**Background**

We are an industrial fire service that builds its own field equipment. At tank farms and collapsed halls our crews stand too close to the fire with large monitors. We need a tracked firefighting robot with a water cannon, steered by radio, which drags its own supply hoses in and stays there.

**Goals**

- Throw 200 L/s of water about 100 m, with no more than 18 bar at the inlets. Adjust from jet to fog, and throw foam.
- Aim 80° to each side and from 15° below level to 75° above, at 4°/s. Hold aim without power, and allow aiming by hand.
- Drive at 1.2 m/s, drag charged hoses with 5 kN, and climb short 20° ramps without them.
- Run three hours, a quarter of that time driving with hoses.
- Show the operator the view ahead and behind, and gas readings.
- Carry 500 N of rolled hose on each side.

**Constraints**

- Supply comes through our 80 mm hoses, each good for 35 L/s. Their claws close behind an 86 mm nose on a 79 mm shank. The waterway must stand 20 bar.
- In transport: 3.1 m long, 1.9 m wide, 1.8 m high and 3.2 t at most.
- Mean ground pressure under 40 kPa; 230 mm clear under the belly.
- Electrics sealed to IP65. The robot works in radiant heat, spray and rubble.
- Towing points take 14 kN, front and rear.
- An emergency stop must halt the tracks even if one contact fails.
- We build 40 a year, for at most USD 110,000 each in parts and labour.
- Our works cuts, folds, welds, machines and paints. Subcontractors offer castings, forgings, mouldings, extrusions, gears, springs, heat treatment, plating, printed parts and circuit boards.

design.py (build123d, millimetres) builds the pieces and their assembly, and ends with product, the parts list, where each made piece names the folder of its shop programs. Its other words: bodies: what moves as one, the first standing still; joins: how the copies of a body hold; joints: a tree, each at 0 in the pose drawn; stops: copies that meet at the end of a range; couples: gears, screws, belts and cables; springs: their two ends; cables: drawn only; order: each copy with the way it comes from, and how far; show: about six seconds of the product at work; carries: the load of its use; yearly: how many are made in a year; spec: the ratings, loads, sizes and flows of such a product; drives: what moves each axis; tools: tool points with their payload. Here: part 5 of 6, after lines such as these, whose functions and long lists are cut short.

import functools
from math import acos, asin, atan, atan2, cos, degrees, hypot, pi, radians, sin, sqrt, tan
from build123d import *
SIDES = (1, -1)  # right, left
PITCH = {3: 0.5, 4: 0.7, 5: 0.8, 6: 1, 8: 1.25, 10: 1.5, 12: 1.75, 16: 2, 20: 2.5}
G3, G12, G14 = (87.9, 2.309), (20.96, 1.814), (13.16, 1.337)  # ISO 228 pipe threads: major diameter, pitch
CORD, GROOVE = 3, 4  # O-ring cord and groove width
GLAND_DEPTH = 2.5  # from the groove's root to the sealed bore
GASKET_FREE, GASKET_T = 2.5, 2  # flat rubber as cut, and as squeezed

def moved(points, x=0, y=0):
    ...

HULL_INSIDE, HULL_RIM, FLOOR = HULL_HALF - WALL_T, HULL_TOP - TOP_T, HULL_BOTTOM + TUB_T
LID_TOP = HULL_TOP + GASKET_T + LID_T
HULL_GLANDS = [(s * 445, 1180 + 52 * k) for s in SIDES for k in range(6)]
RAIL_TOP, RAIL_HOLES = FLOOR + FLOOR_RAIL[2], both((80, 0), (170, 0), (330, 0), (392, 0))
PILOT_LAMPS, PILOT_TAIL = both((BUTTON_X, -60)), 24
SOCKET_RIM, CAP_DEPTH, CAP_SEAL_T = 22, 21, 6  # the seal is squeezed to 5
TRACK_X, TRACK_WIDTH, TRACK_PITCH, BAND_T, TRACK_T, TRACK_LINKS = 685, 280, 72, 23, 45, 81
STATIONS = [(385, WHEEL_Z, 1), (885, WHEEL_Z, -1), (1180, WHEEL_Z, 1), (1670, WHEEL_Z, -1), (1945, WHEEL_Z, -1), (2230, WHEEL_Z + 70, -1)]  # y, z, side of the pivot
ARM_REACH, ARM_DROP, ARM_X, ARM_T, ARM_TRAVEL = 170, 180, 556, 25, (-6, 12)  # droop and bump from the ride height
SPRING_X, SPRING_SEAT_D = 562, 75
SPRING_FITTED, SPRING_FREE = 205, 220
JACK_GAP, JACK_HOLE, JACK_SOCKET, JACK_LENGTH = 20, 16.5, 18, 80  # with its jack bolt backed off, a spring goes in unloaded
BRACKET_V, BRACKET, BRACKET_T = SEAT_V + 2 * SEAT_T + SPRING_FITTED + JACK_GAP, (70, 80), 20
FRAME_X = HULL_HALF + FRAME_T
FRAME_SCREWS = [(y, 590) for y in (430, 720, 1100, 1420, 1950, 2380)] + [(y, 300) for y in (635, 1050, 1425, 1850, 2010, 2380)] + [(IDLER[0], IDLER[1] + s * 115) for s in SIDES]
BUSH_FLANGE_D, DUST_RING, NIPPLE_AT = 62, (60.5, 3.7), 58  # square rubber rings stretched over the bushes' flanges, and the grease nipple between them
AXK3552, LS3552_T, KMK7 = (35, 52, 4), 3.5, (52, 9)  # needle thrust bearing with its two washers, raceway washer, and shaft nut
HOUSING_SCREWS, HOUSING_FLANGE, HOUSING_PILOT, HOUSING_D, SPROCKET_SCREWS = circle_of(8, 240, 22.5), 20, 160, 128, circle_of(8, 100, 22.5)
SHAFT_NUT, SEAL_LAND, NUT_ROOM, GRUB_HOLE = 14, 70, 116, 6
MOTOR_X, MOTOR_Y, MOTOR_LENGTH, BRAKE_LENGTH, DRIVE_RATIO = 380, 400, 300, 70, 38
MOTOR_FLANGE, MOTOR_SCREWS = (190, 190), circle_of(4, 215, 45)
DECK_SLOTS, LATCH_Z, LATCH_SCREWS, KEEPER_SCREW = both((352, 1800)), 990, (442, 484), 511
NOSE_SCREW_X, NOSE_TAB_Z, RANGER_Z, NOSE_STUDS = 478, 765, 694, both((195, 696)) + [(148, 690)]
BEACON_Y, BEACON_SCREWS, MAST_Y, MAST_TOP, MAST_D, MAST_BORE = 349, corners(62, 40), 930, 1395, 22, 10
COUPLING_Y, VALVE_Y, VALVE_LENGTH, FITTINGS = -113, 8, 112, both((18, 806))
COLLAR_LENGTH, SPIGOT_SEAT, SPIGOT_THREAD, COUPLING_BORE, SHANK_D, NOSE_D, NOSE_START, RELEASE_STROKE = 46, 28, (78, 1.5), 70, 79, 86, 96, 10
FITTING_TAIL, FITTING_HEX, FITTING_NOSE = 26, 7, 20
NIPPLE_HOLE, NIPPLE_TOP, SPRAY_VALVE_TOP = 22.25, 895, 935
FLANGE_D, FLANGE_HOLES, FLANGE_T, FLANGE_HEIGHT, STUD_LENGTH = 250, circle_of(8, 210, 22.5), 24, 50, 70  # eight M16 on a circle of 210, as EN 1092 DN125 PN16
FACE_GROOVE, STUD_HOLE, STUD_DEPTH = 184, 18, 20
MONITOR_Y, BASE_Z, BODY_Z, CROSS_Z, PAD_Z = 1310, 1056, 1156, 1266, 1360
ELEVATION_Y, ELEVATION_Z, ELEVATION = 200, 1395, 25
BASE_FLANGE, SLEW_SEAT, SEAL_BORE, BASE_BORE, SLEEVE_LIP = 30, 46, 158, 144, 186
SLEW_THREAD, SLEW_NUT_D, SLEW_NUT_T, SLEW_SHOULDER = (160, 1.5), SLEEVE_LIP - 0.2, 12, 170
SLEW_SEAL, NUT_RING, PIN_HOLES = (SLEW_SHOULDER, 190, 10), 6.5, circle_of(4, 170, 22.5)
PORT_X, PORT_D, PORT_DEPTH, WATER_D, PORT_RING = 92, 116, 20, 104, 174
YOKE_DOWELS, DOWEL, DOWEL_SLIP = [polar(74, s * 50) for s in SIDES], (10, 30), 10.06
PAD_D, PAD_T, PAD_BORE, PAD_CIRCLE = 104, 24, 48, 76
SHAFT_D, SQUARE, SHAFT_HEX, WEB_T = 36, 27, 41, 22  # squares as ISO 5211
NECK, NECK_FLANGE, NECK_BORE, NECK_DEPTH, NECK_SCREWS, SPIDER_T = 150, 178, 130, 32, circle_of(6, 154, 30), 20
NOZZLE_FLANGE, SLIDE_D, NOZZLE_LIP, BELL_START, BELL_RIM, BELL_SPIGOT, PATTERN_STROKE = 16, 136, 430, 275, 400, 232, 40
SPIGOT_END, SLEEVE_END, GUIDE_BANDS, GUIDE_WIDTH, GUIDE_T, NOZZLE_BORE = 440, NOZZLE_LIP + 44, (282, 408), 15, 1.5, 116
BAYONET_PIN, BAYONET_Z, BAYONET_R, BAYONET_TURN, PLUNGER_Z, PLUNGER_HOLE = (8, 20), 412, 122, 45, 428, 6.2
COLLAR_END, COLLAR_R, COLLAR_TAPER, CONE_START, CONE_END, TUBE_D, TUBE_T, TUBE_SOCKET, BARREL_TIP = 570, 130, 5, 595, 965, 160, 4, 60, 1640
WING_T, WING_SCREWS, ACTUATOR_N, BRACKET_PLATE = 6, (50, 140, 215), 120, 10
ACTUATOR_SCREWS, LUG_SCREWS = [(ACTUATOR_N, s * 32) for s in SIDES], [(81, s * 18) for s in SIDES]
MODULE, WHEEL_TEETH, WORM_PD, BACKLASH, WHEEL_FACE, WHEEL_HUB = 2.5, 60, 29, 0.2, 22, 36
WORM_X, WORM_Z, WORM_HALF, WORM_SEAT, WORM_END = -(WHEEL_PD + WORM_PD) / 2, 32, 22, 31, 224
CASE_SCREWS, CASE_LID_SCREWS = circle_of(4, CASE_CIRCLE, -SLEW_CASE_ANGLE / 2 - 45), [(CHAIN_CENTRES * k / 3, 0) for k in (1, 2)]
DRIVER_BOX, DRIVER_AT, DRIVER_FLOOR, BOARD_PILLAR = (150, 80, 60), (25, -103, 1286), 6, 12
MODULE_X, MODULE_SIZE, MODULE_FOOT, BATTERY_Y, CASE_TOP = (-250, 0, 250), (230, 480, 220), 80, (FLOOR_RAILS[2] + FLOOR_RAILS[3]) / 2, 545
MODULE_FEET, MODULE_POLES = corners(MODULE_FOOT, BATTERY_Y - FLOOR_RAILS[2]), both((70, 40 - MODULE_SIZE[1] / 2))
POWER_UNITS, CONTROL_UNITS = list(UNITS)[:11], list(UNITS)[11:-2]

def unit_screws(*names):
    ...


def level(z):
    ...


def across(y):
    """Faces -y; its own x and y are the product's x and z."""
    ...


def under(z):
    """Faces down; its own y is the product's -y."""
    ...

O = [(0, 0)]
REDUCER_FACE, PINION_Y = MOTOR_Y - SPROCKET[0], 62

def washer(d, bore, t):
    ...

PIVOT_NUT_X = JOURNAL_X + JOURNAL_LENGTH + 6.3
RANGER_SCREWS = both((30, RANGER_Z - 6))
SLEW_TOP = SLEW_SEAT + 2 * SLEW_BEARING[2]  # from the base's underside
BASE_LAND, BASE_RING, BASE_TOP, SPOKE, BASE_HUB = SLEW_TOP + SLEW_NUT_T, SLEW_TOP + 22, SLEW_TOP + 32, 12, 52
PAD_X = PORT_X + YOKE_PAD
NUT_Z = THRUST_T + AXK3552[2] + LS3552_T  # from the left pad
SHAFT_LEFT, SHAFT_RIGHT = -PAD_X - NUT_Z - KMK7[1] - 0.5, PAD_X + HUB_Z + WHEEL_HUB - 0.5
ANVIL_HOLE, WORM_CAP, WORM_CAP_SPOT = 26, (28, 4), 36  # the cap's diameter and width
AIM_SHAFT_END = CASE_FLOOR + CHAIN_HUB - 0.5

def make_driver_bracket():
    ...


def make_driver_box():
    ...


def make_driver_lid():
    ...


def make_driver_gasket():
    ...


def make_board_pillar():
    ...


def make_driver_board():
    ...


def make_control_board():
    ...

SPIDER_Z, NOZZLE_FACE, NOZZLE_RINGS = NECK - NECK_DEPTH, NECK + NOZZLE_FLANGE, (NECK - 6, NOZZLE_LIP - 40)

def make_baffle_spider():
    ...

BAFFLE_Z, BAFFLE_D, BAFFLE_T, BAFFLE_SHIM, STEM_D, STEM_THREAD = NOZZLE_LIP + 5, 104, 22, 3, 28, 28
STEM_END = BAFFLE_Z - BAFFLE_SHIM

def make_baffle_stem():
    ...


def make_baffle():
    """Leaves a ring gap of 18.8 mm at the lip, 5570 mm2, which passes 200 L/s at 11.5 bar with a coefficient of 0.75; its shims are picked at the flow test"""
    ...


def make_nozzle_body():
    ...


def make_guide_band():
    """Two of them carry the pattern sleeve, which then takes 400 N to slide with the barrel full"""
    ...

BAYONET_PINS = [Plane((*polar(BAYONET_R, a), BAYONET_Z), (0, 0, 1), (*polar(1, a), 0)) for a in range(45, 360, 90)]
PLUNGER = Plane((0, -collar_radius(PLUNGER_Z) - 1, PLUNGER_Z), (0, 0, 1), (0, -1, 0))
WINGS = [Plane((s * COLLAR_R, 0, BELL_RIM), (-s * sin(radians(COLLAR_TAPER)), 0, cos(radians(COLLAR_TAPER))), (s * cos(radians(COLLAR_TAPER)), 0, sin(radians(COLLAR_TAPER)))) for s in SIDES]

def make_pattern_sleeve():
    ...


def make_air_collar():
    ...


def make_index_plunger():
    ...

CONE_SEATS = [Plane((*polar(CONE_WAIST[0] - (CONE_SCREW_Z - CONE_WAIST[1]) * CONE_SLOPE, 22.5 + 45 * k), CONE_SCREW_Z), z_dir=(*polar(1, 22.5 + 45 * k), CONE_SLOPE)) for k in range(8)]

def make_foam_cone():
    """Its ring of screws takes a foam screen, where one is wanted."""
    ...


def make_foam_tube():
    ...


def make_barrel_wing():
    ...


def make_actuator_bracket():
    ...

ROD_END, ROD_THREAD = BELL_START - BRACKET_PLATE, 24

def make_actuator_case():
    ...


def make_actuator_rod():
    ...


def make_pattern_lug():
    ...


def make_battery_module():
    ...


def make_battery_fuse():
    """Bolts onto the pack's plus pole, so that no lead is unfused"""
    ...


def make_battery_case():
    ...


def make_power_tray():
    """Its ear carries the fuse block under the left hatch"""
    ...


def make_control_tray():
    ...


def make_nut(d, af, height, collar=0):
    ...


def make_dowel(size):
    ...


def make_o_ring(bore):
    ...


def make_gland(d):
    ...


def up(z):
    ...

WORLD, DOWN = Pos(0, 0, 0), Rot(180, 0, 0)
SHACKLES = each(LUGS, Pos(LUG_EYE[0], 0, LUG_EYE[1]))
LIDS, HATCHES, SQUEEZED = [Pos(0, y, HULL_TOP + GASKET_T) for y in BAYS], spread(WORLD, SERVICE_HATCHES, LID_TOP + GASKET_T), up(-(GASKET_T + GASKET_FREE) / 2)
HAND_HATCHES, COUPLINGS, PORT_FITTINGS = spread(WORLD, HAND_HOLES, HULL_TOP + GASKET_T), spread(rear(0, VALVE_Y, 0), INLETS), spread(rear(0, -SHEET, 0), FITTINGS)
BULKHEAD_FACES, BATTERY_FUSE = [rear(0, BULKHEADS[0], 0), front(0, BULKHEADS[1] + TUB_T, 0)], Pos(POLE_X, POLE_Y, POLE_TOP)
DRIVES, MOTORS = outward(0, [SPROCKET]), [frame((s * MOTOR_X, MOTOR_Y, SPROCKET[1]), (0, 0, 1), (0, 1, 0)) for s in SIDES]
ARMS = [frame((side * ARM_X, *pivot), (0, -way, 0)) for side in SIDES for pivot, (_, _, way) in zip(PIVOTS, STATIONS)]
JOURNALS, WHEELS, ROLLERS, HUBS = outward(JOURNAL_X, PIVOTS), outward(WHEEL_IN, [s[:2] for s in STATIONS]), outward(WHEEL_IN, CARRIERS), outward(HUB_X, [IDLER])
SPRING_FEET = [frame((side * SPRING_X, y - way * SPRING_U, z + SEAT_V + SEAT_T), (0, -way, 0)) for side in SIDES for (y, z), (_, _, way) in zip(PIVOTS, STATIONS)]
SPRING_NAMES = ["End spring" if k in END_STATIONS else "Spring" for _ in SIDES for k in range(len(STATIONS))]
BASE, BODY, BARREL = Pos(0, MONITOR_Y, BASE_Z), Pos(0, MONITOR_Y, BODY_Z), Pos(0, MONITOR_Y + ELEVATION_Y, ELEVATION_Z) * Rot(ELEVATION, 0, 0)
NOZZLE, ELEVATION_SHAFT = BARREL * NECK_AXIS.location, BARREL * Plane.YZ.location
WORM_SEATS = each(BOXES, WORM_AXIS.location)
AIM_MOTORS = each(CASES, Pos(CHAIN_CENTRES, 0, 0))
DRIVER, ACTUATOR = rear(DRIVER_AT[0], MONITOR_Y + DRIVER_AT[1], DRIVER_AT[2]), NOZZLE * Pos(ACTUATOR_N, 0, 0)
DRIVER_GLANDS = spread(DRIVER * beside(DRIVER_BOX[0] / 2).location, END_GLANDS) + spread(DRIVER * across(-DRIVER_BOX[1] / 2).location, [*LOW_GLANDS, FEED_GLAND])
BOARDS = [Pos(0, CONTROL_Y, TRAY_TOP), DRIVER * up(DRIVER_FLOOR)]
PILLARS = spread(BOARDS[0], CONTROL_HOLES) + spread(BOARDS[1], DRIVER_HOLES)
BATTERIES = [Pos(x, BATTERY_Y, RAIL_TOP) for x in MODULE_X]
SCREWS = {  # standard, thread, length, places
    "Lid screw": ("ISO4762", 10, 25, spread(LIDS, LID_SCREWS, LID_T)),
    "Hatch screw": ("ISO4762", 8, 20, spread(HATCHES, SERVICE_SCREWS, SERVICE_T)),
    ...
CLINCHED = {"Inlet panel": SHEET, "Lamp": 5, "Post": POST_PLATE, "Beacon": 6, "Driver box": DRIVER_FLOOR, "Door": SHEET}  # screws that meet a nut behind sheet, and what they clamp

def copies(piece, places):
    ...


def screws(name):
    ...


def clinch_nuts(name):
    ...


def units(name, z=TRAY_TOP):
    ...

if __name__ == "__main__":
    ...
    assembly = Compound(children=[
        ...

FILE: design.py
        Pos(0, MONITOR_Y, 0) * make_driver_bracket(),  # Driver bracket-1
        *screws("Driver bracket screw"),  # Driver bracket screw
        DRIVER * make_driver_box(),  # Driver box-1
        *screws("Driver box screw"),  # Driver box screw
        *clinch_nuts("Driver box"),  # Driver box nut
        *copies(make_gland(12), DRIVER_GLANDS[:-1]),  # Driver gland
        DRIVER_GLANDS[-1] * make_gland(16),  # Feed gland-1
        *copies(make_board_pillar(), PILLARS),  # Board pillar
        BOARDS[0] * up(BOARD_PILLAR) * make_control_board(),  # Control board-1
        BOARDS[1] * up(BOARD_PILLAR) * make_driver_board(),  # Driver board-1
        *screws("Board screw"),  # Board screw
        DRIVER * up(DRIVER_BOX[2] + GASKET_T) * SQUEEZED * make_driver_gasket(),  # Driver gasket-1
        DRIVER * up(DRIVER_BOX[2] + GASKET_T) * make_driver_lid(),  # Driver lid-1
        *screws("Driver lid screw"),  # Driver lid screw
        NOZZLE * up(SPIDER_Z) * make_baffle_spider(),  # Baffle spider-1
        NOZZLE * make_baffle_stem(),  # Baffle stem-1
        NOZZLE * up(STEM_END) * washer(24, 17, BAFFLE_SHIM),  # Baffle shim-1
        NOZZLE * up(BAFFLE_Z) * make_baffle(),  # Baffle-1
        *screws("Baffle bolt"),  # Baffle bolt
        NOZZLE * make_nozzle_body(),  # Nozzle body-1
        NOZZLE * up(NOZZLE_RINGS[0]) * make_o_ring(NECK_BORE),  # Neck O-ring-1
        NOZZLE * up(NOZZLE_RINGS[1]) * make_o_ring(SLIDE_D),  # Sleeve O-ring-1
        *copies(make_guide_band(), [NOZZLE * up(z + 0.1) for z in GUIDE_BANDS]),  # Guide band
        *screws("Nozzle screw"),  # Nozzle screw
        NOZZLE * up(NOZZLE_FACE) * make_actuator_bracket(),  # Actuator bracket-1
        *screws("Actuator bracket screw"),  # Actuator bracket screw
        ACTUATOR * make_actuator_case(),  # Actuator case-1
        ACTUATOR * make_actuator_rod(),  # Actuator rod-1

        *screws("Actuator screw"),  # Actuator screw
        NOZZLE * make_pattern_sleeve(),  # Pattern sleeve-1
        NOZZLE * up(ROD_END) * make_pattern_lug(),  # Pattern lug-1
        *screws("Lug screw"),  # Lug screw
        ACTUATOR * up(BELL_START) * make_nut(10, 16, 8.4, 3),  # Rod nut-1
        NOZZLE * make_air_collar(),  # Air collar-1
        *copies(make_dowel(BAYONET_PIN), [NOZZLE * pin.location * DOWN for pin in BAYONET_PINS]),  # Bayonet pin
        NOZZLE * PLUNGER.location * make_index_plunger(),  # Index plunger-1
        NOZZLE * make_foam_cone(),  # Foam cone-1
        NOZZLE * up(CONE_END - TUBE_SOCKET) * make_foam_tube(),  # Foam tube-1
        *copies(make_barrel_wing(), [NOZZLE * wing.location for wing in WINGS]),  # Barrel wing
        *screws("Wing screw"),  # Wing screw
        *screws("Cone screw"),  # Cone screw
        *copies(make_battery_module(), BATTERIES),  # Battery module
        *screws("Battery screw"),  # Battery screw
        BATTERY_FUSE * make_battery_fuse(),  # Battery fuse-1
        *screws("Pole screw"),  # Pole screw
        Pos(0, BATTERY_Y, 0) * make_battery_case(),  # Battery case-1
        *screws("Battery case screw"),  # Battery case screw
        up(RAIL_TOP) * make_power_tray(),  # Power tray-1
        up(RAIL_TOP) * make_control_tray(),  # Control tray-1
        *screws("Tray screw"),  # Tray screw
        *units("Motor drive"),  # Motor drive
        *units("Contactor"),  # Contactor
        *units("Main fuse"),  # Main fuse
        *units("Auxiliary fuse"),  # Auxiliary fuse
        *units("Charge fuse"),  # Charge fuse
        *units("Charge contactor"),  # Charge contactor
        *units("Precharge resistor"),  # Precharge resistor
        *units("Converter 24 V"),  # Converter 24 V
        *units("Converter 12 V"),  # Converter 12 V
        *units("Safety relay"),  # Safety relay
        *units("Fuse block"),  # Fuse block
        *units("Battery manager"),  # Battery manager
        *units("Radio"),  # Radio
        *units("Video encoder"),  # Video encoder
        *units("Network switch"),  # Network switch
        *units("Safety barrier"),  # Safety barrier
        *units("Tilt sensor"),  # Tilt sensor
        *screws("Unit screw"),  # Unit screw
        *units("Gas sensor module", LID_TOP),  # Gas sensor module
        *screws("Gas sensor screw"),  # Gas sensor screw
        *units("Probe transmitter", LID_TOP),  # Probe transmitter
        *screws("Transmitter screw"),  # Transmitter screw
    ])


# The product

BLACK, ORANGE, RED, WHITE = "#1c1c1e paint", "#f78a0a paint", "#d0202a paint", "#f2f2ee paint"
STAINLESS, ZINC, BRONZE, RUBBER, GREY = "stainless steel", "zinc steel", "bronze", "black rubber", "#8a9096 paint"
S355, DC01, S304, AL6061, AL5052, A356, CUSN = "structural steel S355", "steel DC01", "stainless steel 304", "aluminium 6061-T6", "aluminium 5052-H32", "aluminium A356", "phosphor bronze"
CRMO, S420 = "alloy steel 42CrMo4", "stainless steel 420"  # both are bought as quenched and tempered bar
MADE = {
    (S355, BLACK): ["Hull tub", "Hull side", "Bulkhead", "Floor rail", "Top frame", "Side rail", "End rail", "Tow lug", "Lug rib", "Rear lid", "Front lid", "Service hatch", "Hand hatch", "Button panel", "Track frame", "Stop pin",
                    "Spring bracket", "Spring seat", "Upper seat", "Wheel arm", "Arm boss", "Road wheel", "Carrier roller", "Idler slide", "Tension block", "Idler hub", "Idler disc",
                    "Plate stand-off", "Pivot stand-off", "Post foot", "Camera post", "Post top"],
    (S355, ZINC): ["Pivot washer", "Idler washer"], (S355, ORANGE): ["Antenna boss", "Rack bracket", "Nose tab", "Camera pad"],
    (DC01, ORANGE): ["Cover face", "Right cover side", "Left cover side", "Cover roof", "Cover front", "Inlet panel", "Rear deck", "Deck door", "Front deck", "Deck rail", "Rack wall", "Rack floor", "Right nose shoulder", "Left nose shoulder", "Nose floor", "Nose front"],
    (DC01, WHITE): ["Right side plate", "Left side plate", "Plate rim"], (DC01, GREY): ["Battery case"], (DC01, RED): ["Driver bracket"],
    (CRMO, "blackened steel"): ["Drive shaft"], (CRMO, BLACK): ["Pivot pin", "Wheel axle", "Carrier axle", "Idler axle"], (S420, STAINLESS): ["Kingpin", "Elevation shaft", "Ratchet hexagon"],
    ("ductile iron", BLACK): ["Drive housing"], ("wear steel 450 HB", BLACK): ["Sprocket"], ("spring steel", BLACK): ["Spring", "End spring"],
    ("rubber NR", RUBBER): ["Tyre"], ("rubber EPDM", RUBBER): ["Lid gasket", "Hatch gasket", "Hand hatch gasket", "Panel gasket", "Socket gasket", "Cap seal", "Driver gasket"],
    (S304, STAINLESS): ["Socket cap", "Label plate", "Name plate", "Inlet stub", "Inlet plate", "Manifold shell", "Outlet plate", "Manifold stay", "Manifold foot", "Main pipe", "Riser", "Riser flange", "Elbow flange", "Pedestal base", "Pedestal cheek",
                        "Pedestal web", "Pedestal collar", "Spray nipple", "Slew nut", "Slew shim", "Port sleeve", "Trunnion", "End washer", "Wheel shim", "Worm spacer", "Baffle spider", "Baffle stem", "Baffle", "Actuator bracket", "Pattern lug"],
    (S304, ORANGE): ["Spray mast"], (AL6061, "#e8a820 anodised aluminium"): ["Coupling", "Coupling spigot", "Release ring"], (CUSN, BRONZE): ["Arm bush", "Kingpin bush", "Shaft bush"],
    (A356, RED): ["Monitor body", "Yoke arm", "Outlet tee"],
    (AL6061, RED): ["Monitor base", "Swivel sleeve", "Shaft cap", "Gearbox", "Gearbox cover", "Worm nose", "Nozzle body", "Pattern sleeve"],
    (AL6061, WHITE): ["Air collar", "Foam cone", "Foam tube", "Barrel wing"],
    (AL6061, BLACK): ["Wheel cap", "Carrier cap", "Idler cap", "Chain case", "Chain lid", "Driver box", "Driver lid"],
    (AL5052, "aluminium"): ["Power tray", "Control tray"], ("PA12", BLACK): ["Camera hood"], ("FR4", "green plastic"): ["Control board", "Driver board"]}


def male(size, start, end, at=(0, 0)):
    return {"male": True, "d": size[0], "pitch": size[1], "from": [*at, start], "to": [*at, end]}


def female(size, start, end, at=(0, 0)):
    return {**male(size, start, end, at), "male": False}


def tapped_in(d, places, depth, on):
    return [{"male": False, "d": d, "pitch": PITCH[d], "from": list(on.from_local_coords((*p, 0))), "to": list(on.from_local_coords((*p, -depth)))} for p in places]


def bought(name, finish, grams, *threads, material="steel"):
    return {"bought": name, "finish": finish, "material": material, "grams": grams, **({"threads": list(threads)} if threads else {})}


M8F, M12F, M16F, M20F, M22F, M35F, M60F, M64F = (8, 1), (12, 1.5), (16, 1), (20, 1.5), (22, 1), (35, 1.5), (60, 2), (64, 2)
REDUCER, MOTOR = "helical-bevel reducer 38:1, 1900 N m, hollow shaft 50", "brushless motor 72 V 7.5 kW 3000 rpm with 24 V spring brake of 80 N m and encoder"
FRONT_CAMERA, REAR_CAMERA = "flameproof fixed network camera 24 V 4 W, IP65", "flameproof fixed camera 12 V 4 W, IP65"
AIM = "DC motor 24 V 150 W 3200 rpm with 64:1 gearhead, IP65"
NEEDLE_THRUST = "needle thrust bearing AXK3552 with two washers AS3552"
CROSSED_ROLLER, THIN_BALL, LATCH = "crossed roller bearing SX011832, 160x200x20", "sealed stainless ball bearing 61824", "stainless draw latch with keeper"
SOUNDER, STOP, PUSHER = "flameproof sounder beacon 24 V 10 W, IP65", "emergency stop button 22 mm, two break contacts 24 V 6 A, IP65", "linear actuator 24 V 50 W 2500 N, stroke 40, with potentiometer, IP65"
# Screws are set with thread locker, which also seals those that pierce the hull; pipe threads, the couplings' spigots and the slew nut get pipe sealant; gearboxes and drive housings get flange sealant.
HIGH_TENSILE = [f"{name} screw" for name in ("Housing", "Motor", "Sprocket", "Frame", "Idler", "Pedestal", "Swivel", "Yoke", "Gearbox", "Worm nose")] + ["Slide bolt", "Tension bolt", "Jack bolt"]  # class 10.9; the rest are stainless
IN_GREASE = ("Nut O-ring", "Bush O-ring", "Shaft O-ring")  # these close the greased rooms of the slew bearings, the gearboxes and the shaft's cap
SHACKLE_THREAD = {"d": 19, "pitch": 2.54, "from": [0, 13, 0], "to": [0, 31, 0]}
BOUGHT = {
    "Rear shackle": bought("bow shackle 16 mm, 3.25 t", ZINC, 520, {"male": False, **SHACKLE_THREAD}),
    "Front shackle": bought("bow shackle 16 mm, 3.25 t, painted", RED, 520, {"male": False, **SHACKLE_THREAD}),
    "Shackle pin": bought("screw pin 19 mm for bow shackle", ZINC, 170, {"male": True, **SHACKLE_THREAD}),
    "Hull gland": bought("flameproof cable gland M20x1.5, which closes on 5 to 11 mm", "nickel brass", 90, male(M20F, 0, -14), material="brass"),
    "Stop button base": bought(STOP, "#f2c21a plastic", 70, male(M22F, 0, -8), material="PA6"), "Stop button": bought(STOP, "#e8442a plastic", 15, material="PA6"),
    "Key switch": bought("selector switch 22 mm, 24 V 6 A, IP65", "black plastic", 80, male(M22F, 0, -8), material="PA6"),
    "Pilot lamp": bought("sealed LED pilot lamp M8x1, 24 V 0.3 W", "nickel brass", 8, male(M8F, 0, -PILOT_TAIL), material="brass"),
    "Charging socket": bought("flameproof charging socket 100 V 63 A with pilot and two 24 V pins", STAINLESS, 950, male(M64F, SOCKET_RIM, 6)),
    "Isolator": bought("flameproof battery isolator 100 V 400 A", STAINLESS, 1100, male(M64F, SOCKET_RIM, 6)),
    "Drive bearing cup": bought("tapered roller bearing 32012", "steel", 340), "Drive bearing cone": bought("tapered roller bearing 32012", "steel", 250),
    "Shaft seal": bought("double lip shaft seal 70x100x10", RUBBER, 55, material="rubber NBR"), "Shaft nut": bought("self-locking shaft nut KMK12, M60x2", "steel", 210, female(M60F, 0, SHAFT_NUT)),
    "Drive shim": bought("shim rings DIN 988 50x62", "steel", 12),
    "Drive key": bought("parallel key DIN 6885 14x9x100", "steel", 95), "Motor key": bought("parallel key DIN 6885 10x8x45", "steel", 27),
    "Worm key": bought("parallel key 5x5x80, cut from key steel", "steel", 15), "Gearhead key": bought("parallel key DIN 6885 5x5x20", "steel", 4),
    "Reducer case": bought(REDUCER, "#4a5a6a paint", 48000, *tapped_in(12, HOUSING_SCREWS, 24, level(HULL_INSIDE)), *tapped_in(10, MOTOR_SCREWS, 22, Plane((REDUCER_FACE, 0, MOTOR_X), (0, 1, 0), (1, 0, 0))), material="cast iron"),
    "Reducer wheel": bought(REDUCER, "steel", 13000), "Reducer pinion": bought(REDUCER, "steel", 2200),
    "Motor stator": bought(MOTOR, "#30343a paint", 29000), "Motor rotor": bought(MOTOR, "steel", 17000), "Motor brake": bought(MOTOR, "#30343a paint", 7000), "Motor encoder": bought(MOTOR, "black plastic", 350),
    "Track": bought(f"flame-retardant rubber track belt {TRACK_WIDTH}x{TRACK_PITCH}x{TRACK_LINKS} with steel cores", "#38383a rubber", 162000, material="rubber CR"),
    "Pivot nut": {"bought": "ISO7040 M20"}, "Axle nut": {"bought": "ISO7040 M20"}, "Flange nut": {"bought": "ISO4032 M16"}, "Rod nut": {"bought": "ISO7040 M10"}, "Flange stud": {"bought": f"ROD M16x{STUD_LENGTH}"},
    "Jack nut": {"bought": "ISO4032 M16"}, "Flange washer": {"bought": "ISO7089 M16"}, "Slide washer": bought("thick washer DIN 6340 17x45x6", ZINC, 64),
    "Stop buffer": bought("polyurethane bush 36x48x29, 95 Shore A", "#c8a040 rubber", 28, material="TPU"), "Dust ring": bought("square-section sealing ring {}x{}".format(*DUST_RING), RUBBER, 3, material="rubber NBR"),
    "Grease nipple": bought("grease nipple DIN 71412 A M6", ZINC, 3, male((6, PITCH[6]), 0, -5.5)), "Guide band": bought("carbon-filled PTFE guide strip 15x1.5, cut to length", "#3a3a3c plastic", 19, material="PTFE") | {"flexible": True},
    "Bayonet pin": {"bought": "ISO2338 {}x{}".format(*BAYONET_PIN), "finish": STAINLESS}, "Index plunger": bought("stainless index plunger M12x1.5, pin 6", STAINLESS, 45, male(M12F, 0, -12), material=S304),
    "Rack latch": bought(f"{LATCH}: lever", STAINLESS, 70, *tapped_in(4, [(x, 0) for x in LATCH_SCREWS], 7, under(0)), material=S304),
    "Latch keeper": bought(f"{LATCH}: keeper", STAINLESS, 14, *tapped_in(4, [(KEEPER_SCREW, 0)], 7, under(0)), material=S304),
    "Edge trim": bought("rubber edge trim for 8 mm plate", RUBBER, 45, material="rubber EPDM"), "Power grommet": bought("rubber grommet for a 22 mm hole", RUBBER, 5, material="rubber EPDM"),
    "Beacon grommet": bought("rubber grommet for a 14 mm hole", RUBBER, 2, material="rubber EPDM"),
    "Marker nut": bought("panel nut M22x1", "white plastic", 2, female(M22F, 0, 4), material="PA6"), "Probe nut": {"bought": "ISO4035 M8x1"},
    **{f"{name} nut": {"bought": f"CLINCH M{SCREWS[f'{name} screw'][1]}"} for name in CLINCHED}, "Yoke dowel": {"bought": "ISO2338 {}x{}".format(*DOWEL)},
    "Large outer ring": bought("sealed ball bearing 6207", "steel", 190), "Large inner ring": bought("sealed ball bearing 6207", "steel", 100),
    "Small outer ring": {"bought": "BEARING 6205"}, "Small inner ring": {"bought": "BEARING 6205"}, "Nose outer ring": {"bought": "BEARING 6002"}, "Nose inner ring": {"bought": "BEARING 6002"},
    "Idler outer ring": bought("sealed ball bearing 6209", "steel", 270), "Idler inner ring": bought("sealed ball bearing 6209", "steel", 150),
    "Slew outer ring": bought(CROSSED_ROLLER, "steel", 1050), "Slew inner ring": bought(CROSSED_ROLLER, "steel", 650),
    "Slew seal": bought("shaft seal {}x{}x{} with stainless spring".format(*SLEW_SEAL), RUBBER, 75, material="rubber NBR"),
    "Slew nipple": bought("stainless grease nipple DIN 71412 A M6", STAINLESS, 3, male((6, PITCH[6]), 0, -5.5), material=S304),
    "Thrust washer": bought(NEEDLE_THRUST, "steel", 9), "Thrust cage": bought(NEEDLE_THRUST, "steel", 19), "Raceway washer": bought("raceway washer LS3552", "steel", 32),
    "Thrust nut": bought("self-locking shaft nut KMK7, M35x1.5", "steel", 70, female(M35F, 0, KMK7[1])), "Baffle shim": bought("stainless shim rings DIN 988 17x24", STAINLESS, 5, material=S304),
    "Trunnion outer ring": bought(THIN_BALL, STAINLESS, 320, material=S420), "Trunnion inner ring": bought(THIN_BALL, STAINLESS, 220, material=S420),
    # Worm and wheel come from a gear maker as a run-in set, and their box is packed with grease.
    "Worm": bought("worm shaft module 2.5, one start, case-hardened 58 HRC and ground", "steel", 500, *tapped_in(6, O, 14, level(WORM_END)), material="case-hardening steel 16MnCr5"),
    "Worm wheel": bought("throated worm wheel module 2.5, 60 teeth, spun-cast CuSn12Ni2", BRONZE, 3550, material=CUSN), "Worm shim": bought("shim rings DIN 988 25x35", "steel", 4),
    "Worm bearing cup": bought("tapered roller bearing 30202", "steel", 33), "Worm bearing cone": bought("tapered roller bearing 30202", "steel", 20),
    "Worm cap": bought("rubber-covered gearbox end cap {}x{}".format(*WORM_CAP), RUBBER, 4, material="rubber NBR"),
    "Panel fitting": bought("stainless bulkhead coupling M16x1 for 6 mm tube", STAINLESS, 80, male(M16F, 0, -FITTING_TAIL), male(M16F, FITTING_NOSE, FITTING_HEX), material=S304),
    "Fitting nut": bought("stainless panel nut M16x1", STAINLESS, 8, female(M16F, 0, 5), material=S304),
    "Fitting cap": bought("stainless blanking cap M16x1", STAINLESS, 25, female(M16F, FITTING_HEX + 1, FITTING_NOSE), material=S304), "Deck grommet": bought("rubber grommet for a 36 mm hole", RUBBER, 8, material="rubber EPDM"),
    "Mast grommet": bought("rubber grommet for a 30 mm hole", RUBBER, 6, material="rubber EPDM"),
    "Post grommet": bought("rubber grommet for a 20 mm hole", RUBBER, 4, material="rubber EPDM"), "Head lamp": bought("flameproof LED lamp 24 V 20 W, IP65", STAINLESS, 900), "Lamp glass": bought("flameproof LED lamp 24 V 20 W, IP65", "#3a3d40 glass", 25, material="glass"),
    "Marker lamp": bought("LED marker lamp 24 V 1 W, IP65", "white plastic", 25, male(M22F, 0, -24), material="PC"),
    "Temperature probe": bought("ambient probe Pt100, M8x1, intrinsically safe, IP65", STAINLESS, 15, male(M8F, 0, -16)),
    "Range sensor": bought("laser range sensor 12 V 1 W, RS-485, IP65", "black plastic", 90, *tapped_in(4, moved(RANGER_SCREWS, 0, 6 - RANGER_Z), 10, Plane.XY), material="aluminium"),
    "Front camera": bought(FRONT_CAMERA, "#55585c steel", 1100), "Front camera glass": bought(FRONT_CAMERA, "#1a1c20 glass", 17, material="glass"),
    "Rear camera": bought(REAR_CAMERA, "#55585c steel", 1100), "Rear camera glass": bought(REAR_CAMERA, "#1a1c20 glass", 17, material="glass"),
    "Beacon base": bought(SOUNDER, "#e4e2dc paint", 1500, material="aluminium"), "Beacon lamp": bought(SOUNDER, "#d81428 plastic", 250, material="PC"),
    "Beacon dome": bought(SOUNDER, "clear", 300, material="glass"), "Beacon horn": bought(SOUNDER, RED, 350, material="aluminium"),
    "Rod antenna": bought("fibreglass video antenna 1.4 GHz, IP65", "black plastic", 220, male(M16F, 0, -14), material="GFRP"), "Whip antenna": bought("whip antenna 433 MHz on a spring base, IP65", STAINLESS, 130, male(M16F, 0, -14)),
    "Check valve": bought("stainless dual-plate check valve G3, PN25", STAINLESS, 2300, female(G3, 0, 26), female(G3, VALVE_LENGTH, VALVE_LENGTH - 26), material=S304),
    "Drain valve": bought("automatic drain valve G1/4", "brass", 120, male(G14, 0, -10), material="brass"),
    "Elbow": bought("butt-weld elbow DN150 schedule 10, short radius", STAINLESS, 3300, material=S304),
    "Spray valve": bought("flameproof solenoid valve G1/2, 24 V 8 W, IP65", "brass", 650, female(G12, NIPPLE_TOP - 13, NIPPLE_TOP), female(G12, SPRAY_VALVE_TOP, SPRAY_VALVE_TOP - 13), material="brass"),
    "Mast socket": bought("stainless pipe socket G1/2", STAINLESS, 130, female(G12, -13, 0), female(G12, 36, 23), material=S304),
    "Spray nozzle": bought("water curtain nozzle G1/2", BLACK, 180, male(G12, 23, 36), material="aluminium"),
    **{name: {"bought": f"ORING {bore - 2 * GLAND_DEPTH:g}x{CORD}", "material": "rubber NBR" if name in IN_GREASE else "rubber EPDM"} for name, bore in
       {"Flange O-ring": FACE_GROOVE - 1, "Swivel O-ring": SEAL_BORE, "Nut O-ring": SLEEVE_LIP, "Port O-ring": PORT_D, "Bush O-ring": PAD_BORE, "Shaft O-ring": SHAFT_D, "Neck O-ring": NECK_BORE, "Sleeve O-ring": SLIDE_D}.items()},
    "Encoder magnet": {"bought": "MAGNET 10x3"}, "Axis encoder": bought("absolute magnetic encoder 3.3 V, 14 bit, IP67", "black plastic", 110, material="aluminium"),
    "Aim gearhead": bought(AIM, RED, 1900, *tapped_in(5, CASE_SCREWS, 12, Plane.XY)), "Aim motor": bought(AIM, BLACK, 1700), "Aim shaft": bought(AIM, "steel", 150, *tapped_in(6, O, 12, level(AIM_SHAFT_END))),
    "Chain sprocket": bought("sprocket 06B, 16 teeth, bore 15 with keyway", "blackened steel", 140), "Chain": bought("roller chain 06B, 66 links", "blackened steel", 260),
    "Handwheel": bought("two-spoke handwheel 116 with folding handle, bore 15 with keyway", "black plastic", 210, material="PA6-GF30"), "Hub washer": bought("large washer 6.4x24x2", STAINLESS, 7),
    "Driver gland": {"bought": "GLAND M12", "finish": "black plastic"}, "Feed gland": {"bought": "GLAND M16", "finish": "black plastic"},
    "Board pillar": bought("hexagon pillar M3x12, male and female", "brass", 3, male((3, 0.5), 0, -5), female((3, 0.5), BOARD_PILLAR, BOARD_PILLAR - 7), material="brass"),
    "Actuator case": bought(PUSHER, "#202226 plastic", 1100, *tapped_in(6, moved(ACTUATOR_SCREWS, -ACTUATOR_N), 14, level(NOZZLE_FACE)), material="aluminium"),
    "Actuator rod": bought(PUSHER, STAINLESS, 200, male((10, 1.5), ROD_END + ROD_THREAD, ROD_END)),
    "Battery module": bought("LiFePO4 battery module 25.6 V 206 Ah with protection and thermistors", "#2a5caa paint", 41000, *tapped_in(8, MODULE_POLES, 12, level(MODULE_SIZE[2] + 8))),
    "Battery fuse": bought("bolt-on terminal fuse 400 A 125 V DC", "white plastic", 110, material="PA6"), "Tilt sensor": bought("two-axis tilt sensor 24 V 1 W, CAN", "black plastic", 90, material="aluminium"),
    "Charge contactor": bought("sealed DC contactor 100 A, coil 24 V", "black plastic", 200, material="PA6"),
    "Motor drive": bought("motor controller 72 V 300 A peak, CAN, with enable input and brake output", "aluminium", 4200, material="aluminium"),
    "Contactor": bought("sealed DC contactor 400 A, coil 24 V, with mirror contact", "black plastic", 550, material="PA6"), "Main fuse": bought("fuse 300 A 125 V DC in its holder", "white plastic", 300, material="PA6"),
    "Auxiliary fuse": bought("fuse 20 A 125 V DC in its holder", "white plastic", 70, material="PA6"), "Charge fuse": bought("fuse 63 A 125 V DC in its holder", "white plastic", 70, material="PA6"),
    "Precharge resistor": bought("precharge resistor 47 ohm 50 W with 24 V relay", "#c9a227 aluminium", 130, material="aluminium"),
    "Converter 24 V": bought("DC converter 72 V to 24 V 30 A", "aluminium", 1300, material="aluminium"), "Converter 12 V": bought("DC converter 72 V to 12 V 10 A", "aluminium", 420, material="aluminium"),
    "Battery manager": bought("battery management unit 24 V 3 W, 24 cells, CAN, with a 24 V output for the charge contactor", "black plastic", 450, material="aluminium"), "Radio": bought("video and data radio 12 V 15 W", GREY, 480, material="aluminium"),
    "Video encoder": bought("video encoder 12 V 5 W", GREY, 280, material="aluminium"), "Network switch": bought("network switch 12 V 3 W", GREY, 200, material="aluminium"),
    "Safety relay": bought("two-channel safety relay 24 V 3 W with cross-short detection, feedback loop and three contacts of 6 A", "#f2c21a plastic", 220, material="PA6"),
    "Fuse block": bought("electronic fuse block 24 V 40 A, eight ways of 1 to 20 A that limit their current, with a common minus", "#8a9096 plastic", 280, material="PA6"),
    "Safety barrier": bought("intrinsic safety barrier 12 V with RS-485, two field branches", "#2a5caa plastic", 220, material="PA6"),
    "Gas sensor module": bought("gas sensor module 12 V 2 W, eight gases, RS-485, with two ports for test gas, intrinsically safe, IP65", STAINLESS, 1500),
    "Probe transmitter": bought("temperature transmitter 12 V 0.5 W, three Pt100 inputs, RS-485 in and out, intrinsically safe, IP67", "#2a5caa plastic", 120, material="PA6"),
    **{name: {"bought": f"{kind} {'' if kind == 'TAPPING' else 'M'}{d}x{length}", "finish": ZINC if name in HIGH_TENSILE else STAINLESS} for name, (kind, d, length, _) in SCREWS.items()}}
PIECES = {**{name: {"folder": name.lower().replace(" ", "_").replace("-", ""), "material": material, "finish": finish} for (material, finish), names in MADE.items() for name in names}, **BOUGHT}
PIECES["Monitor base"]["threads"] = [*tapped_in(16, FLANGE_HOLES, STUD_DEPTH, under(0)), male(SLEW_THREAD, BASE_LAND, SLEW_TOP + 2)]
PIECES["Slew nut"]["threads"] = [female(SLEW_THREAD, SLEW_NUT_T, 0)]
PIECES["Inlet stub"]["threads"], PIECES["Spray nipple"]["threads"] = [male(G3, 0, 25)], [male(G12, NIPPLE_TOP, NIPPLE_TOP - 13)]
PIECES["Spray mast"]["threads"] = [male(G12, SPRAY_VALVE_TOP - 13, SPRAY_VALVE_TOP), male(G12, MAST_TOP, MAST_TOP - 13)]
PIECES["Pivot pin"]["threads"] = [male((20, PITCH[20]), PIVOT_NUT_X - FRAME_X + 27, PIVOT_NUT_X - FRAME_X - 1)]
PIECES["Pivot stand-off"]["threads"] = [female((20, PITCH[20]), PIVOT_NUT_X, PIVOT_NUT_X + 30)]
PIECES["Coupling"]["threads"] = [male(G3, -24, -5), female(SPIGOT_THREAD, COLLAR_LENGTH, SPIGOT_SEAT + 4)]
PIECES["Coupling spigot"]["threads"], PIECES["Elevation shaft"]["threads"] = [male(SPIGOT_THREAD, SPIGOT_SEAT, COLLAR_LENGTH + 1)], [male(M35F, SHAFT_LEFT, 1.5 - PAD_X - NUT_Z)]
PIECES["Air collar"]["threads"] = [{**tapped_in(12, O, 13, PLUNGER)[0], "pitch": M12F[1]}]
PIECES["Spring bracket"]["threads"] = tapped_in(16, [(SPRING_X - FRAME_X, 0)], BRACKET_T, across(0))


def some(name, *numbers):
    return [f"{name}-{n}" for n in numbers]


def one(*names, n=1):
    return [f"{name}-{n}" for name in names]


def batch(name, size, n=1):
    """The n-th run of so many copies."""
    return some(name, *range(size * (n - 1) + 1, size * n + 1))


def joined(how, base, *others):
    return [[other, base, how] for copy in others for other in ([copy] if isinstance(copy, str) else copy)]


def point(at, x=0, y=0, z=0):
    return [round(v, 3) for v in (at * Pos(x, y, z)).position]


def heading(at, x=0, y=0, z=1):
    return [round(v, 4) + 0 for v in (at * Pos(x, y, z)).position - at.position]


def hinge(name, on, moves, at, axis=None, **more):
    return {"name": name, "type": "hinge", "on": on, "moves": moves, "at": point(at), "axis": axis or heading(at), **more}


UP, LOW, BACK, FORWARD, RIGHT, LEFT = [0, 0, 1], [0, 0, -1], [0, -1, 0], [0, 1, 0], [1, 0, 0], [-1, 0, 0]
HANDS, AIMS = {1: "right", 2: "left"}, {1: "slew", 2: "elevation"}
BODIES, JOINS, JOINTS, STOPS_AT, COUPLES, SPRINGS = {"frame": []}, [], [], [], [], []

# Steel is MAG-welded; the stainless waterway and the aluminium barrel are TIG-welded. Hull and waterway are welded tight, the covers and side plates only in stitches
JOINS += joined("weld", "Hull tub-1", batch("Hull side", 2), batch("Bulkhead", 2), batch("Floor rail", 6), batch("Tow lug", 3), batch("Lug rib", 2))
JOINS += joined("weld", "Top frame-1", "Hull tub-1", batch("Hull side", 2), batch("Bulkhead", 2), batch("Side rail", 2), batch("End rail", 4), batch("Lug rib", 2)) + joined("weld", "Nose floor-1", "Camera pad-1")
JOINS += joined("glue", "Hull tub-1", some("Label plate", 1, 2)) + joined("glue", "Button panel-1", some("Label plate", 3, 4)) + joined("glue", "Cover face-1", "Name plate-1")
for n, side in enumerate(("Right", "Left"), 1):
    JOINS += joined("weld", f"{side} cover side-1", one("Cover face", "Cover roof", "Cover front"), f"Antenna boss-{n}")
    JOINS += joined("weld", f"{side} nose shoulder-1", "Nose floor-1", f"Nose tab-{3 - n}") + joined("weld", f"{side} side plate-1", f"Plate rim-{n}") + joined("weld", f"Rack wall-{n}", f"Rack floor-{n}")
JOINS += joined("weld", "Cover roof-1", one("Cover face", "Cover front")) + joined("weld", "Front deck-1", "Deck rail-1", some("Rack bracket", 2, 3)) + joined("weld", "Rear deck-1", some("Rack bracket", 1, 4)) + joined("weld", "Camera post-1", one("Post foot", "Post top"))
JOINS += joined("weld", "Inlet plate-1", batch("Inlet stub", 6), batch("Manifold shell", 2), batch("Manifold stay", 2)) + joined("weld", "Manifold shell-1", "Manifold shell-2")
JOINS += joined("weld", "Outlet plate-1", batch("Manifold shell", 2), batch("Manifold stay", 2), batch("Manifold foot", 2), "Main pipe-1") + joined("weld", "Main pipe-1", "Riser flange-2", "Spray nipple-1")
JOINS += joined("weld", "Riser-1", one("Elbow", "Riser flange", "Pedestal collar")) + joined("weld", "Elbow-1", "Elbow flange-1") + joined("weld", "Foam cone-1", "Foam tube-1", batch("Barrel wing", 2))
for plate in one("Pedestal base", "Pedestal collar"):
    JOINS += joined("weld", plate, batch("Pedestal cheek", 2), "Pedestal web-1")
JOINS += joined("press", "Monitor base-1", batch("Slew inner ring", 2)) + joined("press", "Swivel sleeve-1", batch("Slew outer ring", 2), "Slew seal-1") + joined("press", "Monitor body-1", batch("Yoke dowel", 4))
JOINS += joined("press", "Pattern sleeve-1", batch("Bayonet pin", 4))
for n in (1, 2):
    JOINS += joined("press", f"Trunnion-{n}", one("Yoke arm", "Trunnion inner ring", n=n)) + joined("glue", f"Socket cap-{n}", f"Cap seal-{n}")
NUTS = {name: batch(f"{name} nut", len(SCREWS[f"{name} screw"][3])) for name in CLINCHED}
for name, sheet in zip(NUTS, one("Cover face", "Nose front", "Rear deck", "Cover roof", "Driver bracket", "Rear deck")):
    JOINS += joined("press", sheet, NUTS[name])

for n, name in enumerate(("Rear shackle-1", *batch("Front shackle", 2)), 1):
    BODIES[f"shackle {n}"] = [name, f"Shackle pin-{n}"]
    JOINTS.append(hinge(f"shackle {n}", "frame", f"shackle {n}", SHACKLES[n - 1], RIGHT, slack=True))

for n, at in enumerate(COUPLINGS, 1):
    BODIES[f"release {n}"] = [f"Release ring-{n}"]
    JOINTS.append({"name": f"release {n}", "type": "slide", "on": "frame", "moves": f"release {n}", "at": point(at, z=COLLAR_LENGTH), "axis": BACK, "range": [0, RELEASE_STROKE], "holds_by": "hand"})
    STOPS_AT += [{"joint": f"release {n}", "at": end, "between": one("Release ring", stop, n=n)} for end, stop in ((0, "Coupling"), (RELEASE_STROKE, "Coupling spigot"))]

for n, hand in HANDS.items():
    BODIES[f"{hand} sprocket"] = one("Drive shaft", "Sprocket", "Shaft nut", "Drive shim", "Drive key", "Reducer wheel", n=n) + one("End washer", "Shaft bolt", n=n + 3) + batch("Sprocket screw", 8, n) + batch("Drive bearing cone", 2, n)
    BODIES[f"{hand} rotor"] = one("Motor rotor", "Motor key", "Reducer pinion", n=n)
    BODIES[f"{hand} idler"] = one("Idler hub", "Idler disc", "Idler cap", "Idler outer ring", n=n) + batch("Idler screw", 6, n) + some("Large outer ring", 16 + n)
    JOINTS += [hinge(f"{hand} track", "frame", f"{hand} sprocket", DRIVES[n - 1] * up(TRACK_X), LEFT), hinge(f"{hand} rotor", "frame", f"{hand} rotor", MOTORS[n - 1]), hinge(f"{hand} idler", "frame", f"{hand} idler", HUBS[n - 1], LEFT)]
    COUPLES += [{"follows": f"{hand} rotor", "drive": f"{hand} track", "ratio": DRIVE_RATIO, "between": one("Reducer pinion", "Reducer wheel", n=n), "unit": True},
                {"follows": f"{hand} idler", "drive": f"{hand} track", "between": one("Idler disc", "Sprocket", n=n), "belt": f"Track-{n}"}]
    JOINS += joined("press", f"Drive housing-{n}", batch("Drive bearing cup", 2, n), f"Shaft seal-{n}") + joined("press", f"Drive shaft-{n}", batch("Drive bearing cone", 2, n))
    JOINS += joined("press", f"Motor rotor-{n}", f"Reducer pinion-{n}")
    JOINS += joined("weld", f"Track frame-{n}", *(batch(name, 6, n) for name in ("Pivot pin", "Stop pin", "Spring bracket")), batch("Carrier axle", 2, n), batch("Plate stand-off", 5, n), f"Tension block-{n}")
    JOINS += joined("weld", f"Idler slide-{n}", f"Idler axle-{n}") + joined("press", f"Idler axle-{n}", f"Idler inner ring-{n}", f"Large inner ring-{16 + n}")
    JOINS += joined("press", f"Idler hub-{n}", f"Idler outer ring-{n}", f"Large outer ring-{16 + n}", f"Idler cap-{n}")

SPRING_COPIES = [f"{name}-{SPRING_NAMES[:k].count(name) + 1}" for k, name in enumerate(SPRING_NAMES)]
for n, at in enumerate(WHEELS + ROLLERS, 1):
    outer, inner = one("Large outer ring", "Small outer ring", n=n), one("Large inner ring", "Small inner ring", n=n)
    if n <= len(WHEELS):
        k, arm, way = 1 + (n - 1) // 6, f"arm {n}", STATIONS[(n - 1) % 6][2]
        name, hub, cap, axle, tread = f"wheel {n}", f"Road wheel-{n}", f"Wheel cap-{n}", f"Wheel axle-{n}", batch("Tyre", 2, n)
        BODIES[arm] = one("Wheel arm", "Arm boss", "Wheel axle", "Spring seat", "Grease nipple", "Axle nut", n=n) + batch("Arm bush", 2, n) + batch("Dust ring", 2, n) + inner
        JOINTS.append(hinge(arm, "frame", arm, ARMS[n - 1], [-way, 0, 0], range=list(ARM_TRAVEL)))
        STOPS_AT += [{"joint": arm, "at": end, "between": one("Wheel arm", "Stop buffer", n=n)} for end in ARM_TRAVEL]
        SPRINGS.append({"copy": SPRING_COPIES[n - 1], "from": [arm, point(SPRING_FEET[n - 1])], "to": ["frame", point(SPRING_FEET[n - 1], z=SPRING_FITTED)]})
        JOINS += joined("weld", f"Wheel arm-{n}", one("Arm boss", "Wheel axle", "Spring seat", n=n)) + joined("glue", f"Stop pin-{n}", f"Stop buffer-{n}")
        JOINS += joined("press", f"Arm boss-{n}", batch("Arm bush", 2, n)) + joined("glue", hub, tread)
    else:
        k, arm, tread = 1 + (n - 13) // 2, "frame", []
        name, hub, cap, axle = f"carrier {n - 12}", *one("Carrier roller", "Carrier cap", "Carrier axle", n=n - 12)
    BODIES[name] = [hub, cap, *outer, *tread]
    JOINTS.append(hinge(name, arm, name, at, LEFT))
    COUPLES.append({"follows": name, "drive": f"{HANDS[k]} track", "between": [(tread or [hub])[0], f"Sprocket-{k}"], "belt": f"Track-{k}"})
    JOINS += joined("press", hub, outer, cap) + joined("press", axle, inner)

BODIES["turret"] = one("Monitor body", "Swivel sleeve", "Slew seal", "Slew shim", "Shaft cap", "Driver bracket", "Driver box", "Feed gland", "Driver board", "Driver gasket", "Driver lid") + NUTS["Driver box"] + batch("Yoke dowel", 4) + batch("Slew outer ring", 2) + batch("Yoke arm", 2) + batch("Port O-ring", 8)
BODIES["turret"] += ["Kingpin bush-1"] + batch("Bush O-ring", 3) + batch("Worm bearing cup", 4) + batch("Driver gland", len(DRIVER_GLANDS) - 1) + batch("Board pillar", 6, 2) + batch("Board screw", 6, 2)
BODIES["turret"] += [copy for name in ("Slew nipple", "Port sleeve", "Trunnion", "Trunnion inner ring", "Shaft bush", "Thrust washer", "Gearbox", "Gearbox cover", "Axis encoder", "Worm cap", "Worm shim", "Worm nose", "Nose outer ring", "Chain case", "Aim gearhead", "Aim motor", "Chain", "Chain lid") for copy in batch(name, 2)]
BODIES["turret"] += [copy for name in ("Swivel", "Yoke", "Gearbox", "Gearbox cover", "Driver bracket", "Encoder", "Worm nose", "Chain case", "Gearhead", "Chain lid", "Driver box", "Driver lid") for copy in batch(f"{name} screw", len(SCREWS[f"{name} screw"][3]))]

BODIES["barrel"] = one("Outlet tee", "Elevation shaft", "Baffle spider", "Raceway washer", "Thrust nut", "Baffle stem", "Baffle shim", "Baffle", "Nozzle body", "Neck O-ring", "Sleeve O-ring", "Actuator bracket", "Actuator case")
BODIES["barrel"] += one("Worm wheel", "End washer", "Shaft bolt", "Encoder magnet", n=2) + batch("Thrust cage", 2) + some("Shaft O-ring", 2, 3) + batch("Baffle bolt", 2) + batch("Nozzle screw", 4) + batch("Actuator bracket screw", 2) + batch("Actuator screw", 2) + batch("Guide band", 2) + batch("Trunnion outer ring", 2)
BODIES["foam barrel"] = one("Actuator rod", "Pattern sleeve", "Pattern lug", "Rod nut", "Air collar", "Index plunger", "Foam cone", "Foam tube") + batch("Lug screw", 2) + batch("Bayonet pin", 4) + batch("Barrel wing", 2) + batch("Wing screw", 6) + batch("Cone screw", len(CONE_SEATS))
JOINTS += [hinge("slew", "frame", "turret", BODY, range=[-90, 90]), hinge("elevation", "turret", "barrel", BARREL, RIGHT, range=[-18 - ELEVATION, 86 - ELEVATION]),
           {"name": "pattern", "type": "slide", "on": "barrel", "moves": "foam barrel", "at": point(NOZZLE, z=BELL_START), "axis": heading(NOZZLE), "range": [-PATTERN_STROKE, 0]}]
for n, aim in AIMS.items():
    BODIES[f"{aim} worm"] = one("Worm", "Worm spacer", "Nose inner ring", "Worm key", "Chain sprocket", "Handwheel", "Ratchet hexagon", "Hub washer", "Hub screw", n=n) + batch("Worm bearing cone", 2, n)
    BODIES[f"{aim} motor"] = one("Aim shaft", "Gearhead key", n=n) + one("Chain sprocket", "Hub washer", "Hub screw", n=n + 2)
    JOINTS += [hinge(f"{aim} worm", "turret", f"{aim} worm", WORM_SEATS[n - 1]), hinge(f"{aim} motor", "turret", f"{aim} motor", AIM_MOTORS[n - 1])]
    COUPLES += [{"follows": f"{aim} worm", "drive": aim, "ratio": WHEEL_TEETH * SIDES[n - 1], "between": one("Worm", "Worm wheel", n=n)},
                {"follows": f"{aim} motor", "drive": f"{aim} worm", "between": some("Chain sprocket", n + 2, n), "belt": f"Chain-{n}"}]
    JOINS += joined("press", f"Gearbox-{n}", batch("Worm bearing cup", 2, n), f"Worm cap-{n}") + joined("press", f"Worm-{n}", batch("Worm bearing cone", 2, n), f"Nose inner ring-{n}")
    JOINS += joined("press", f"Worm nose-{n}", f"Nose outer ring-{n}") + joined("glue", f"Shaft bolt-{n}", f"Encoder magnet-{n}")

DRIVEN = [*({"joint": f"{hand} track", "by": one("Motor stator", "Motor rotor", n=n), "rated": 860, "peak": 1720, "speed": 450, "brake": True} for n, hand in HANDS.items()),
          *({"joint": aim, "by": one("Aim gearhead", "Aim shaft", n=n), "rated": 560, "peak": 680, "speed": 5, "brake": True} for n, aim in AIMS.items()),  # 0.45 N m, 64:1 at 80 %, chain, 60:1 at 42 %
          {"joint": "pattern", "by": one("Actuator case", "Actuator rod"), "rated": 2500, "peak": 3000, "speed": 6, "brake": True}]


# Order of assembly


def put(what, *path, **more):
    """Each leg of the path is a way and a length, from the place outward."""
    legs = [[round(v * length, 2) + 0 for v in way] for way, length in zip(path[::2], path[1::2])]
    moves = {"path": legs} if len(legs) > 1 else {"from": path[0], "travel": path[1]} if legs else {}
    return [{"put": [what] if isinstance(what, str) else what, **moves, **more}]


def group(name, steps, *path, **more):
    return [{"group": name, "steps": steps}, *put(f"@{name}", *path, **more)]


def drive(name, numbers=None, travel=None, then=()):
    """Screws go in along their axes; those that point the same way share a step."""
    length, places, ways = *SCREWS[name][2:], {}
    for n in numbers or range(1, len(places) + 1):
        ways.setdefault(tuple(heading(places[n - 1])), []).append(f"{name}-{n}")
    return [step for way, names in ways.items() for step in put(names, list(way), travel or length + 2, *then)]


def run(size, n=1):
    return range(size * (n - 1) + 1, size * n + 1)


def rings(kind, n, parts=("outer ring", "inner ring")):
    return [f"{kind} {part}-{n}" for part in parts]


def against(way):
    return [-v + 0 for v in way]


TAPERED = ("bearing cup", "bearing cone")
WOUND = {"in_place": "wound"}  # a track is levered on with its idler slid back, a chain is closed with its connecting link, and a guide strip is laid round its groove
ORDER = put("Hull tub-1") + put("Hull side-1", RIGHT, 50) + put("Hull side-2", LEFT, 50) + put(batch("Floor rail", 6) + batch("Bulkhead", 2) + batch("Lug rib", 2), UP, 400) + put("Top frame-1", UP, 50)
ORDER += put(batch("Side rail", 2) + batch("End rail", 4), UP, 50) + put("Tow lug-1", BACK, 50) + put(some("Tow lug", 2, 3), FORWARD, 50) + put(batch("Hull gland", len(HULL_GLANDS)), UP, 70)
ORDER += put(batch("Edge trim", 3) + batch("Power grommet", 2), BACK, 20) + put(batch("Edge trim", 3, 2) + batch("Power grommet", 2, 2), FORWARD, 20)
for n, hand in HANDS.items():
    out, inward = heading(DRIVES[n - 1]), against(heading(DRIVES[n - 1]))
    motor = put(one("Motor stator", "Motor rotor", "Motor brake", "Motor encoder", n=n)) + put(f"Motor key-{n}", UP, 150)
    ORDER += group(f"{hand} reducer", put(one("Reducer case", "Reducer wheel", "Reducer pinion", n=n)) + group(f"{hand} motor", motor, FORWARD, 80) + drive("Motor screw", run(4, n)), inward, 130, UP, 400)
    ORDER += group(f"{hand} hub", put(f"Drive housing-{n}") + put(rings("Drive", 2 * n, TAPERED), out, 60) + put(f"Shaft seal-{n}", out, 30) + put(f"Drive shaft-{n}", out, 370)
                   + put(rings("Drive", 2 * n - 1, TAPERED), inward, 250) + put(f"Shaft nut-{n}", inward, 230) + put(f"Drive shim-{n}", inward, 200) + put(f"Drive key-{n}", FORWARD, 150), out, 230)
    ORDER += drive("Housing screw", run(8, n)) + put(f"End washer-{n + 3}", inward, 40, UP, 260) + drive("Shaft bolt", [n + 3], 50, (UP, 260))
    ORDER += group(f"{hand} track frame", put(f"Track frame-{n}") + put(batch("Pivot pin", 6, n) + batch("Stop pin", 6, n) + batch("Spring bracket", 6, n) + batch("Carrier axle", 2, n) + batch("Plate stand-off", 5, n) + [f"Tension block-{n}"], out, 30)
                   + put(batch("Stop buffer", 6, n), out, 350), out, 220) + drive("Frame screw", run(len(FRAME_SCREWS), n))
    for k in run(6, n):
        arm = put(f"Wheel arm-{k}") + put(one("Arm boss", "Wheel axle", n=k), out, 70) + put(f"Spring seat-{k}", UP, 220) + put(f"Arm bush-{2 * k - 1}", inward, 50) + put(f"Arm bush-{2 * k}", out, 220)
        arm += put(f"Dust ring-{2 * k - 1}", inward, 20) + put(f"Dust ring-{2 * k}", out, 220) + put(f"Grease nipple-{k}", FORWARD, 20) + put(SPRING_COPIES[k - 1], UP, 100) + put(f"Upper seat-{k}", UP, 40)
        ORDER += group(f"arm {k}", arm, out, 340) + put(f"Pivot washer-{k}", out, 240) + group(f"jack {k}", put(f"Jack bolt-{k}") + put(f"Jack nut-{k}", LOW, JACK_LENGTH), UP, JACK_LENGTH)
    ORDER += put(batch("Pivot nut", 5, n) + [f"Pivot stand-off-{n}"], out, 240)
    for k in [*run(6, n), *run(2, n + 6)]:
        wheel = put(f"Road wheel-{k}") + put(f"Tyre-{2 * k - 1}", inward, 80) + put(f"Tyre-{2 * k}", out, 80) if k <= len(WHEELS) else put(f"Carrier roller-{k - 12}")
        ORDER += group(f"wheel {k}", wheel + put(rings("Large", k), inward, 30) + put(rings("Small", k), out, 60), out, 290)
    ORDER += put(batch("Axle nut", 6, n) + batch("Axle nut", 2, n + 6), out, 100) + put(batch("Wheel cap", 6, n) + batch("Carrier cap", 2, n), out, 70)
    ORDER += group(f"{hand} idler slide", put(f"Idler slide-{n}") + put(f"Idler axle-{n}", out, 40), out, 350) + put(batch("Slide washer", 4, n), out, 220) + drive("Slide bolt", run(4, n)) + drive("Tension bolt", [n])
    ORDER += group(f"{hand} idler", put(f"Idler hub-{n}") + put(rings("Idler", n), inward, 30) + put(rings("Large", 16 + n), out, 60) + put(f"Idler disc-{n}", out, 100) + drive("Idler screw", run(6, n)), out, 230)
    ORDER += put(f"Idler washer-{n}", out, 140) + put(f"Axle nut-{16 + n}", out, 140) + put(f"Idler cap-{n}", out, 110) + put(f"Sprocket-{n}", out, 190) + drive("Sprocket screw", run(8, n))

POWER_SCREWS, UNIT_SCREWS = len(unit_screws(*POWER_UNITS)), len(SCREWS["Unit screw"][3])
ORDER += group("power tray", put("Power tray-1") + put(one(*POWER_UNITS) + ["Motor drive-2"], UP, 20) + drive("Unit screw", run(POWER_SCREWS)), UP, 420)
ORDER += group("control tray", put("Control tray-1") + put(one(*CONTROL_UNITS) + batch("Board pillar", 6), UP, 20) + drive("Unit screw", run(UNIT_SCREWS)[POWER_SCREWS:]) + put("Control board-1", UP, 60) + drive("Board screw", run(6)), UP, 420)
ORDER += drive("Tray screw") + put(batch("Battery module", 3), UP, 420) + drive("Battery screw") + put("Battery fuse-1", UP, 200) + drive("Pole screw") + put("Battery case-1", UP, 420) + drive("Battery case screw")
ORDER += put("Panel gasket-1", BACK, 30) + group("button panel", put("Button panel-1") + put(one("Stop button base", "Stop button", "Key switch") + batch("Pilot lamp", 2) + some("Label plate", 3, 4), BACK, 60), BACK, 110) + drive("Button panel screw")
ORDER += put(batch("Socket gasket", 2), BACK, 70) + put(one("Charging socket", "Isolator") + some("Label plate", 1, 2), BACK, 140) + drive("Socket screw")
for n in (1, 2):
    ORDER += group(f"cap {n}", put(f"Socket cap-{n}") + put(f"Cap seal-{n}", FORWARD, 30), BACK, 70)
ORDER += put(batch("Hand hatch gasket", 2), UP, 60) + put(batch("Hand hatch", 2), UP, 60) + drive("Hand hatch screw")
ORDER += group("pedestal", put("Elbow-1") + put("Elbow flange-1", BACK, 30) + put("Riser-1", UP, 50) + put("Pedestal collar-1", UP, 130) + put("Riser flange-1", UP, 30) + put(batch("Pedestal cheek", 2), LOW, 300)
               + put("Pedestal web-1", FORWARD, 70) + put("Pedestal base-1", LOW, 30) + put("Flange O-ring-2", BACK, 20), UP, 150) + drive("Pedestal screw")
ORDER += put(batch("Lid gasket", 2), UP, 430) + put("Rear lid-1", UP, 430) + put("Front lid-1", UP, 430) + drive("Lid screw")
ORDER += put(one("Gas sensor module", "Probe transmitter"), UP, 50) + drive("Gas sensor screw") + drive("Transmitter screw")
ORDER += group("manifold", put("Inlet plate-1") + put(batch("Inlet stub", 6), BACK, 30) + put("Manifold shell-1", FORWARD, 30) + put("Manifold shell-2", FORWARD, 130) + put("Outlet plate-1", FORWARD, 30) + put(batch("Manifold stay", 2), FORWARD, 170)
               + put(batch("Manifold foot", 2) + ["Main pipe-1"], FORWARD, 70) + put("Riser flange-2", FORWARD, 30) + put("Spray nipple-1", UP, 120) + put("Drain valve-1", BACK, 100) + put(batch("Check valve", 6), BACK, 40)
               + put("Spray valve-1", UP, 190), BACK, 5, UP, 430)
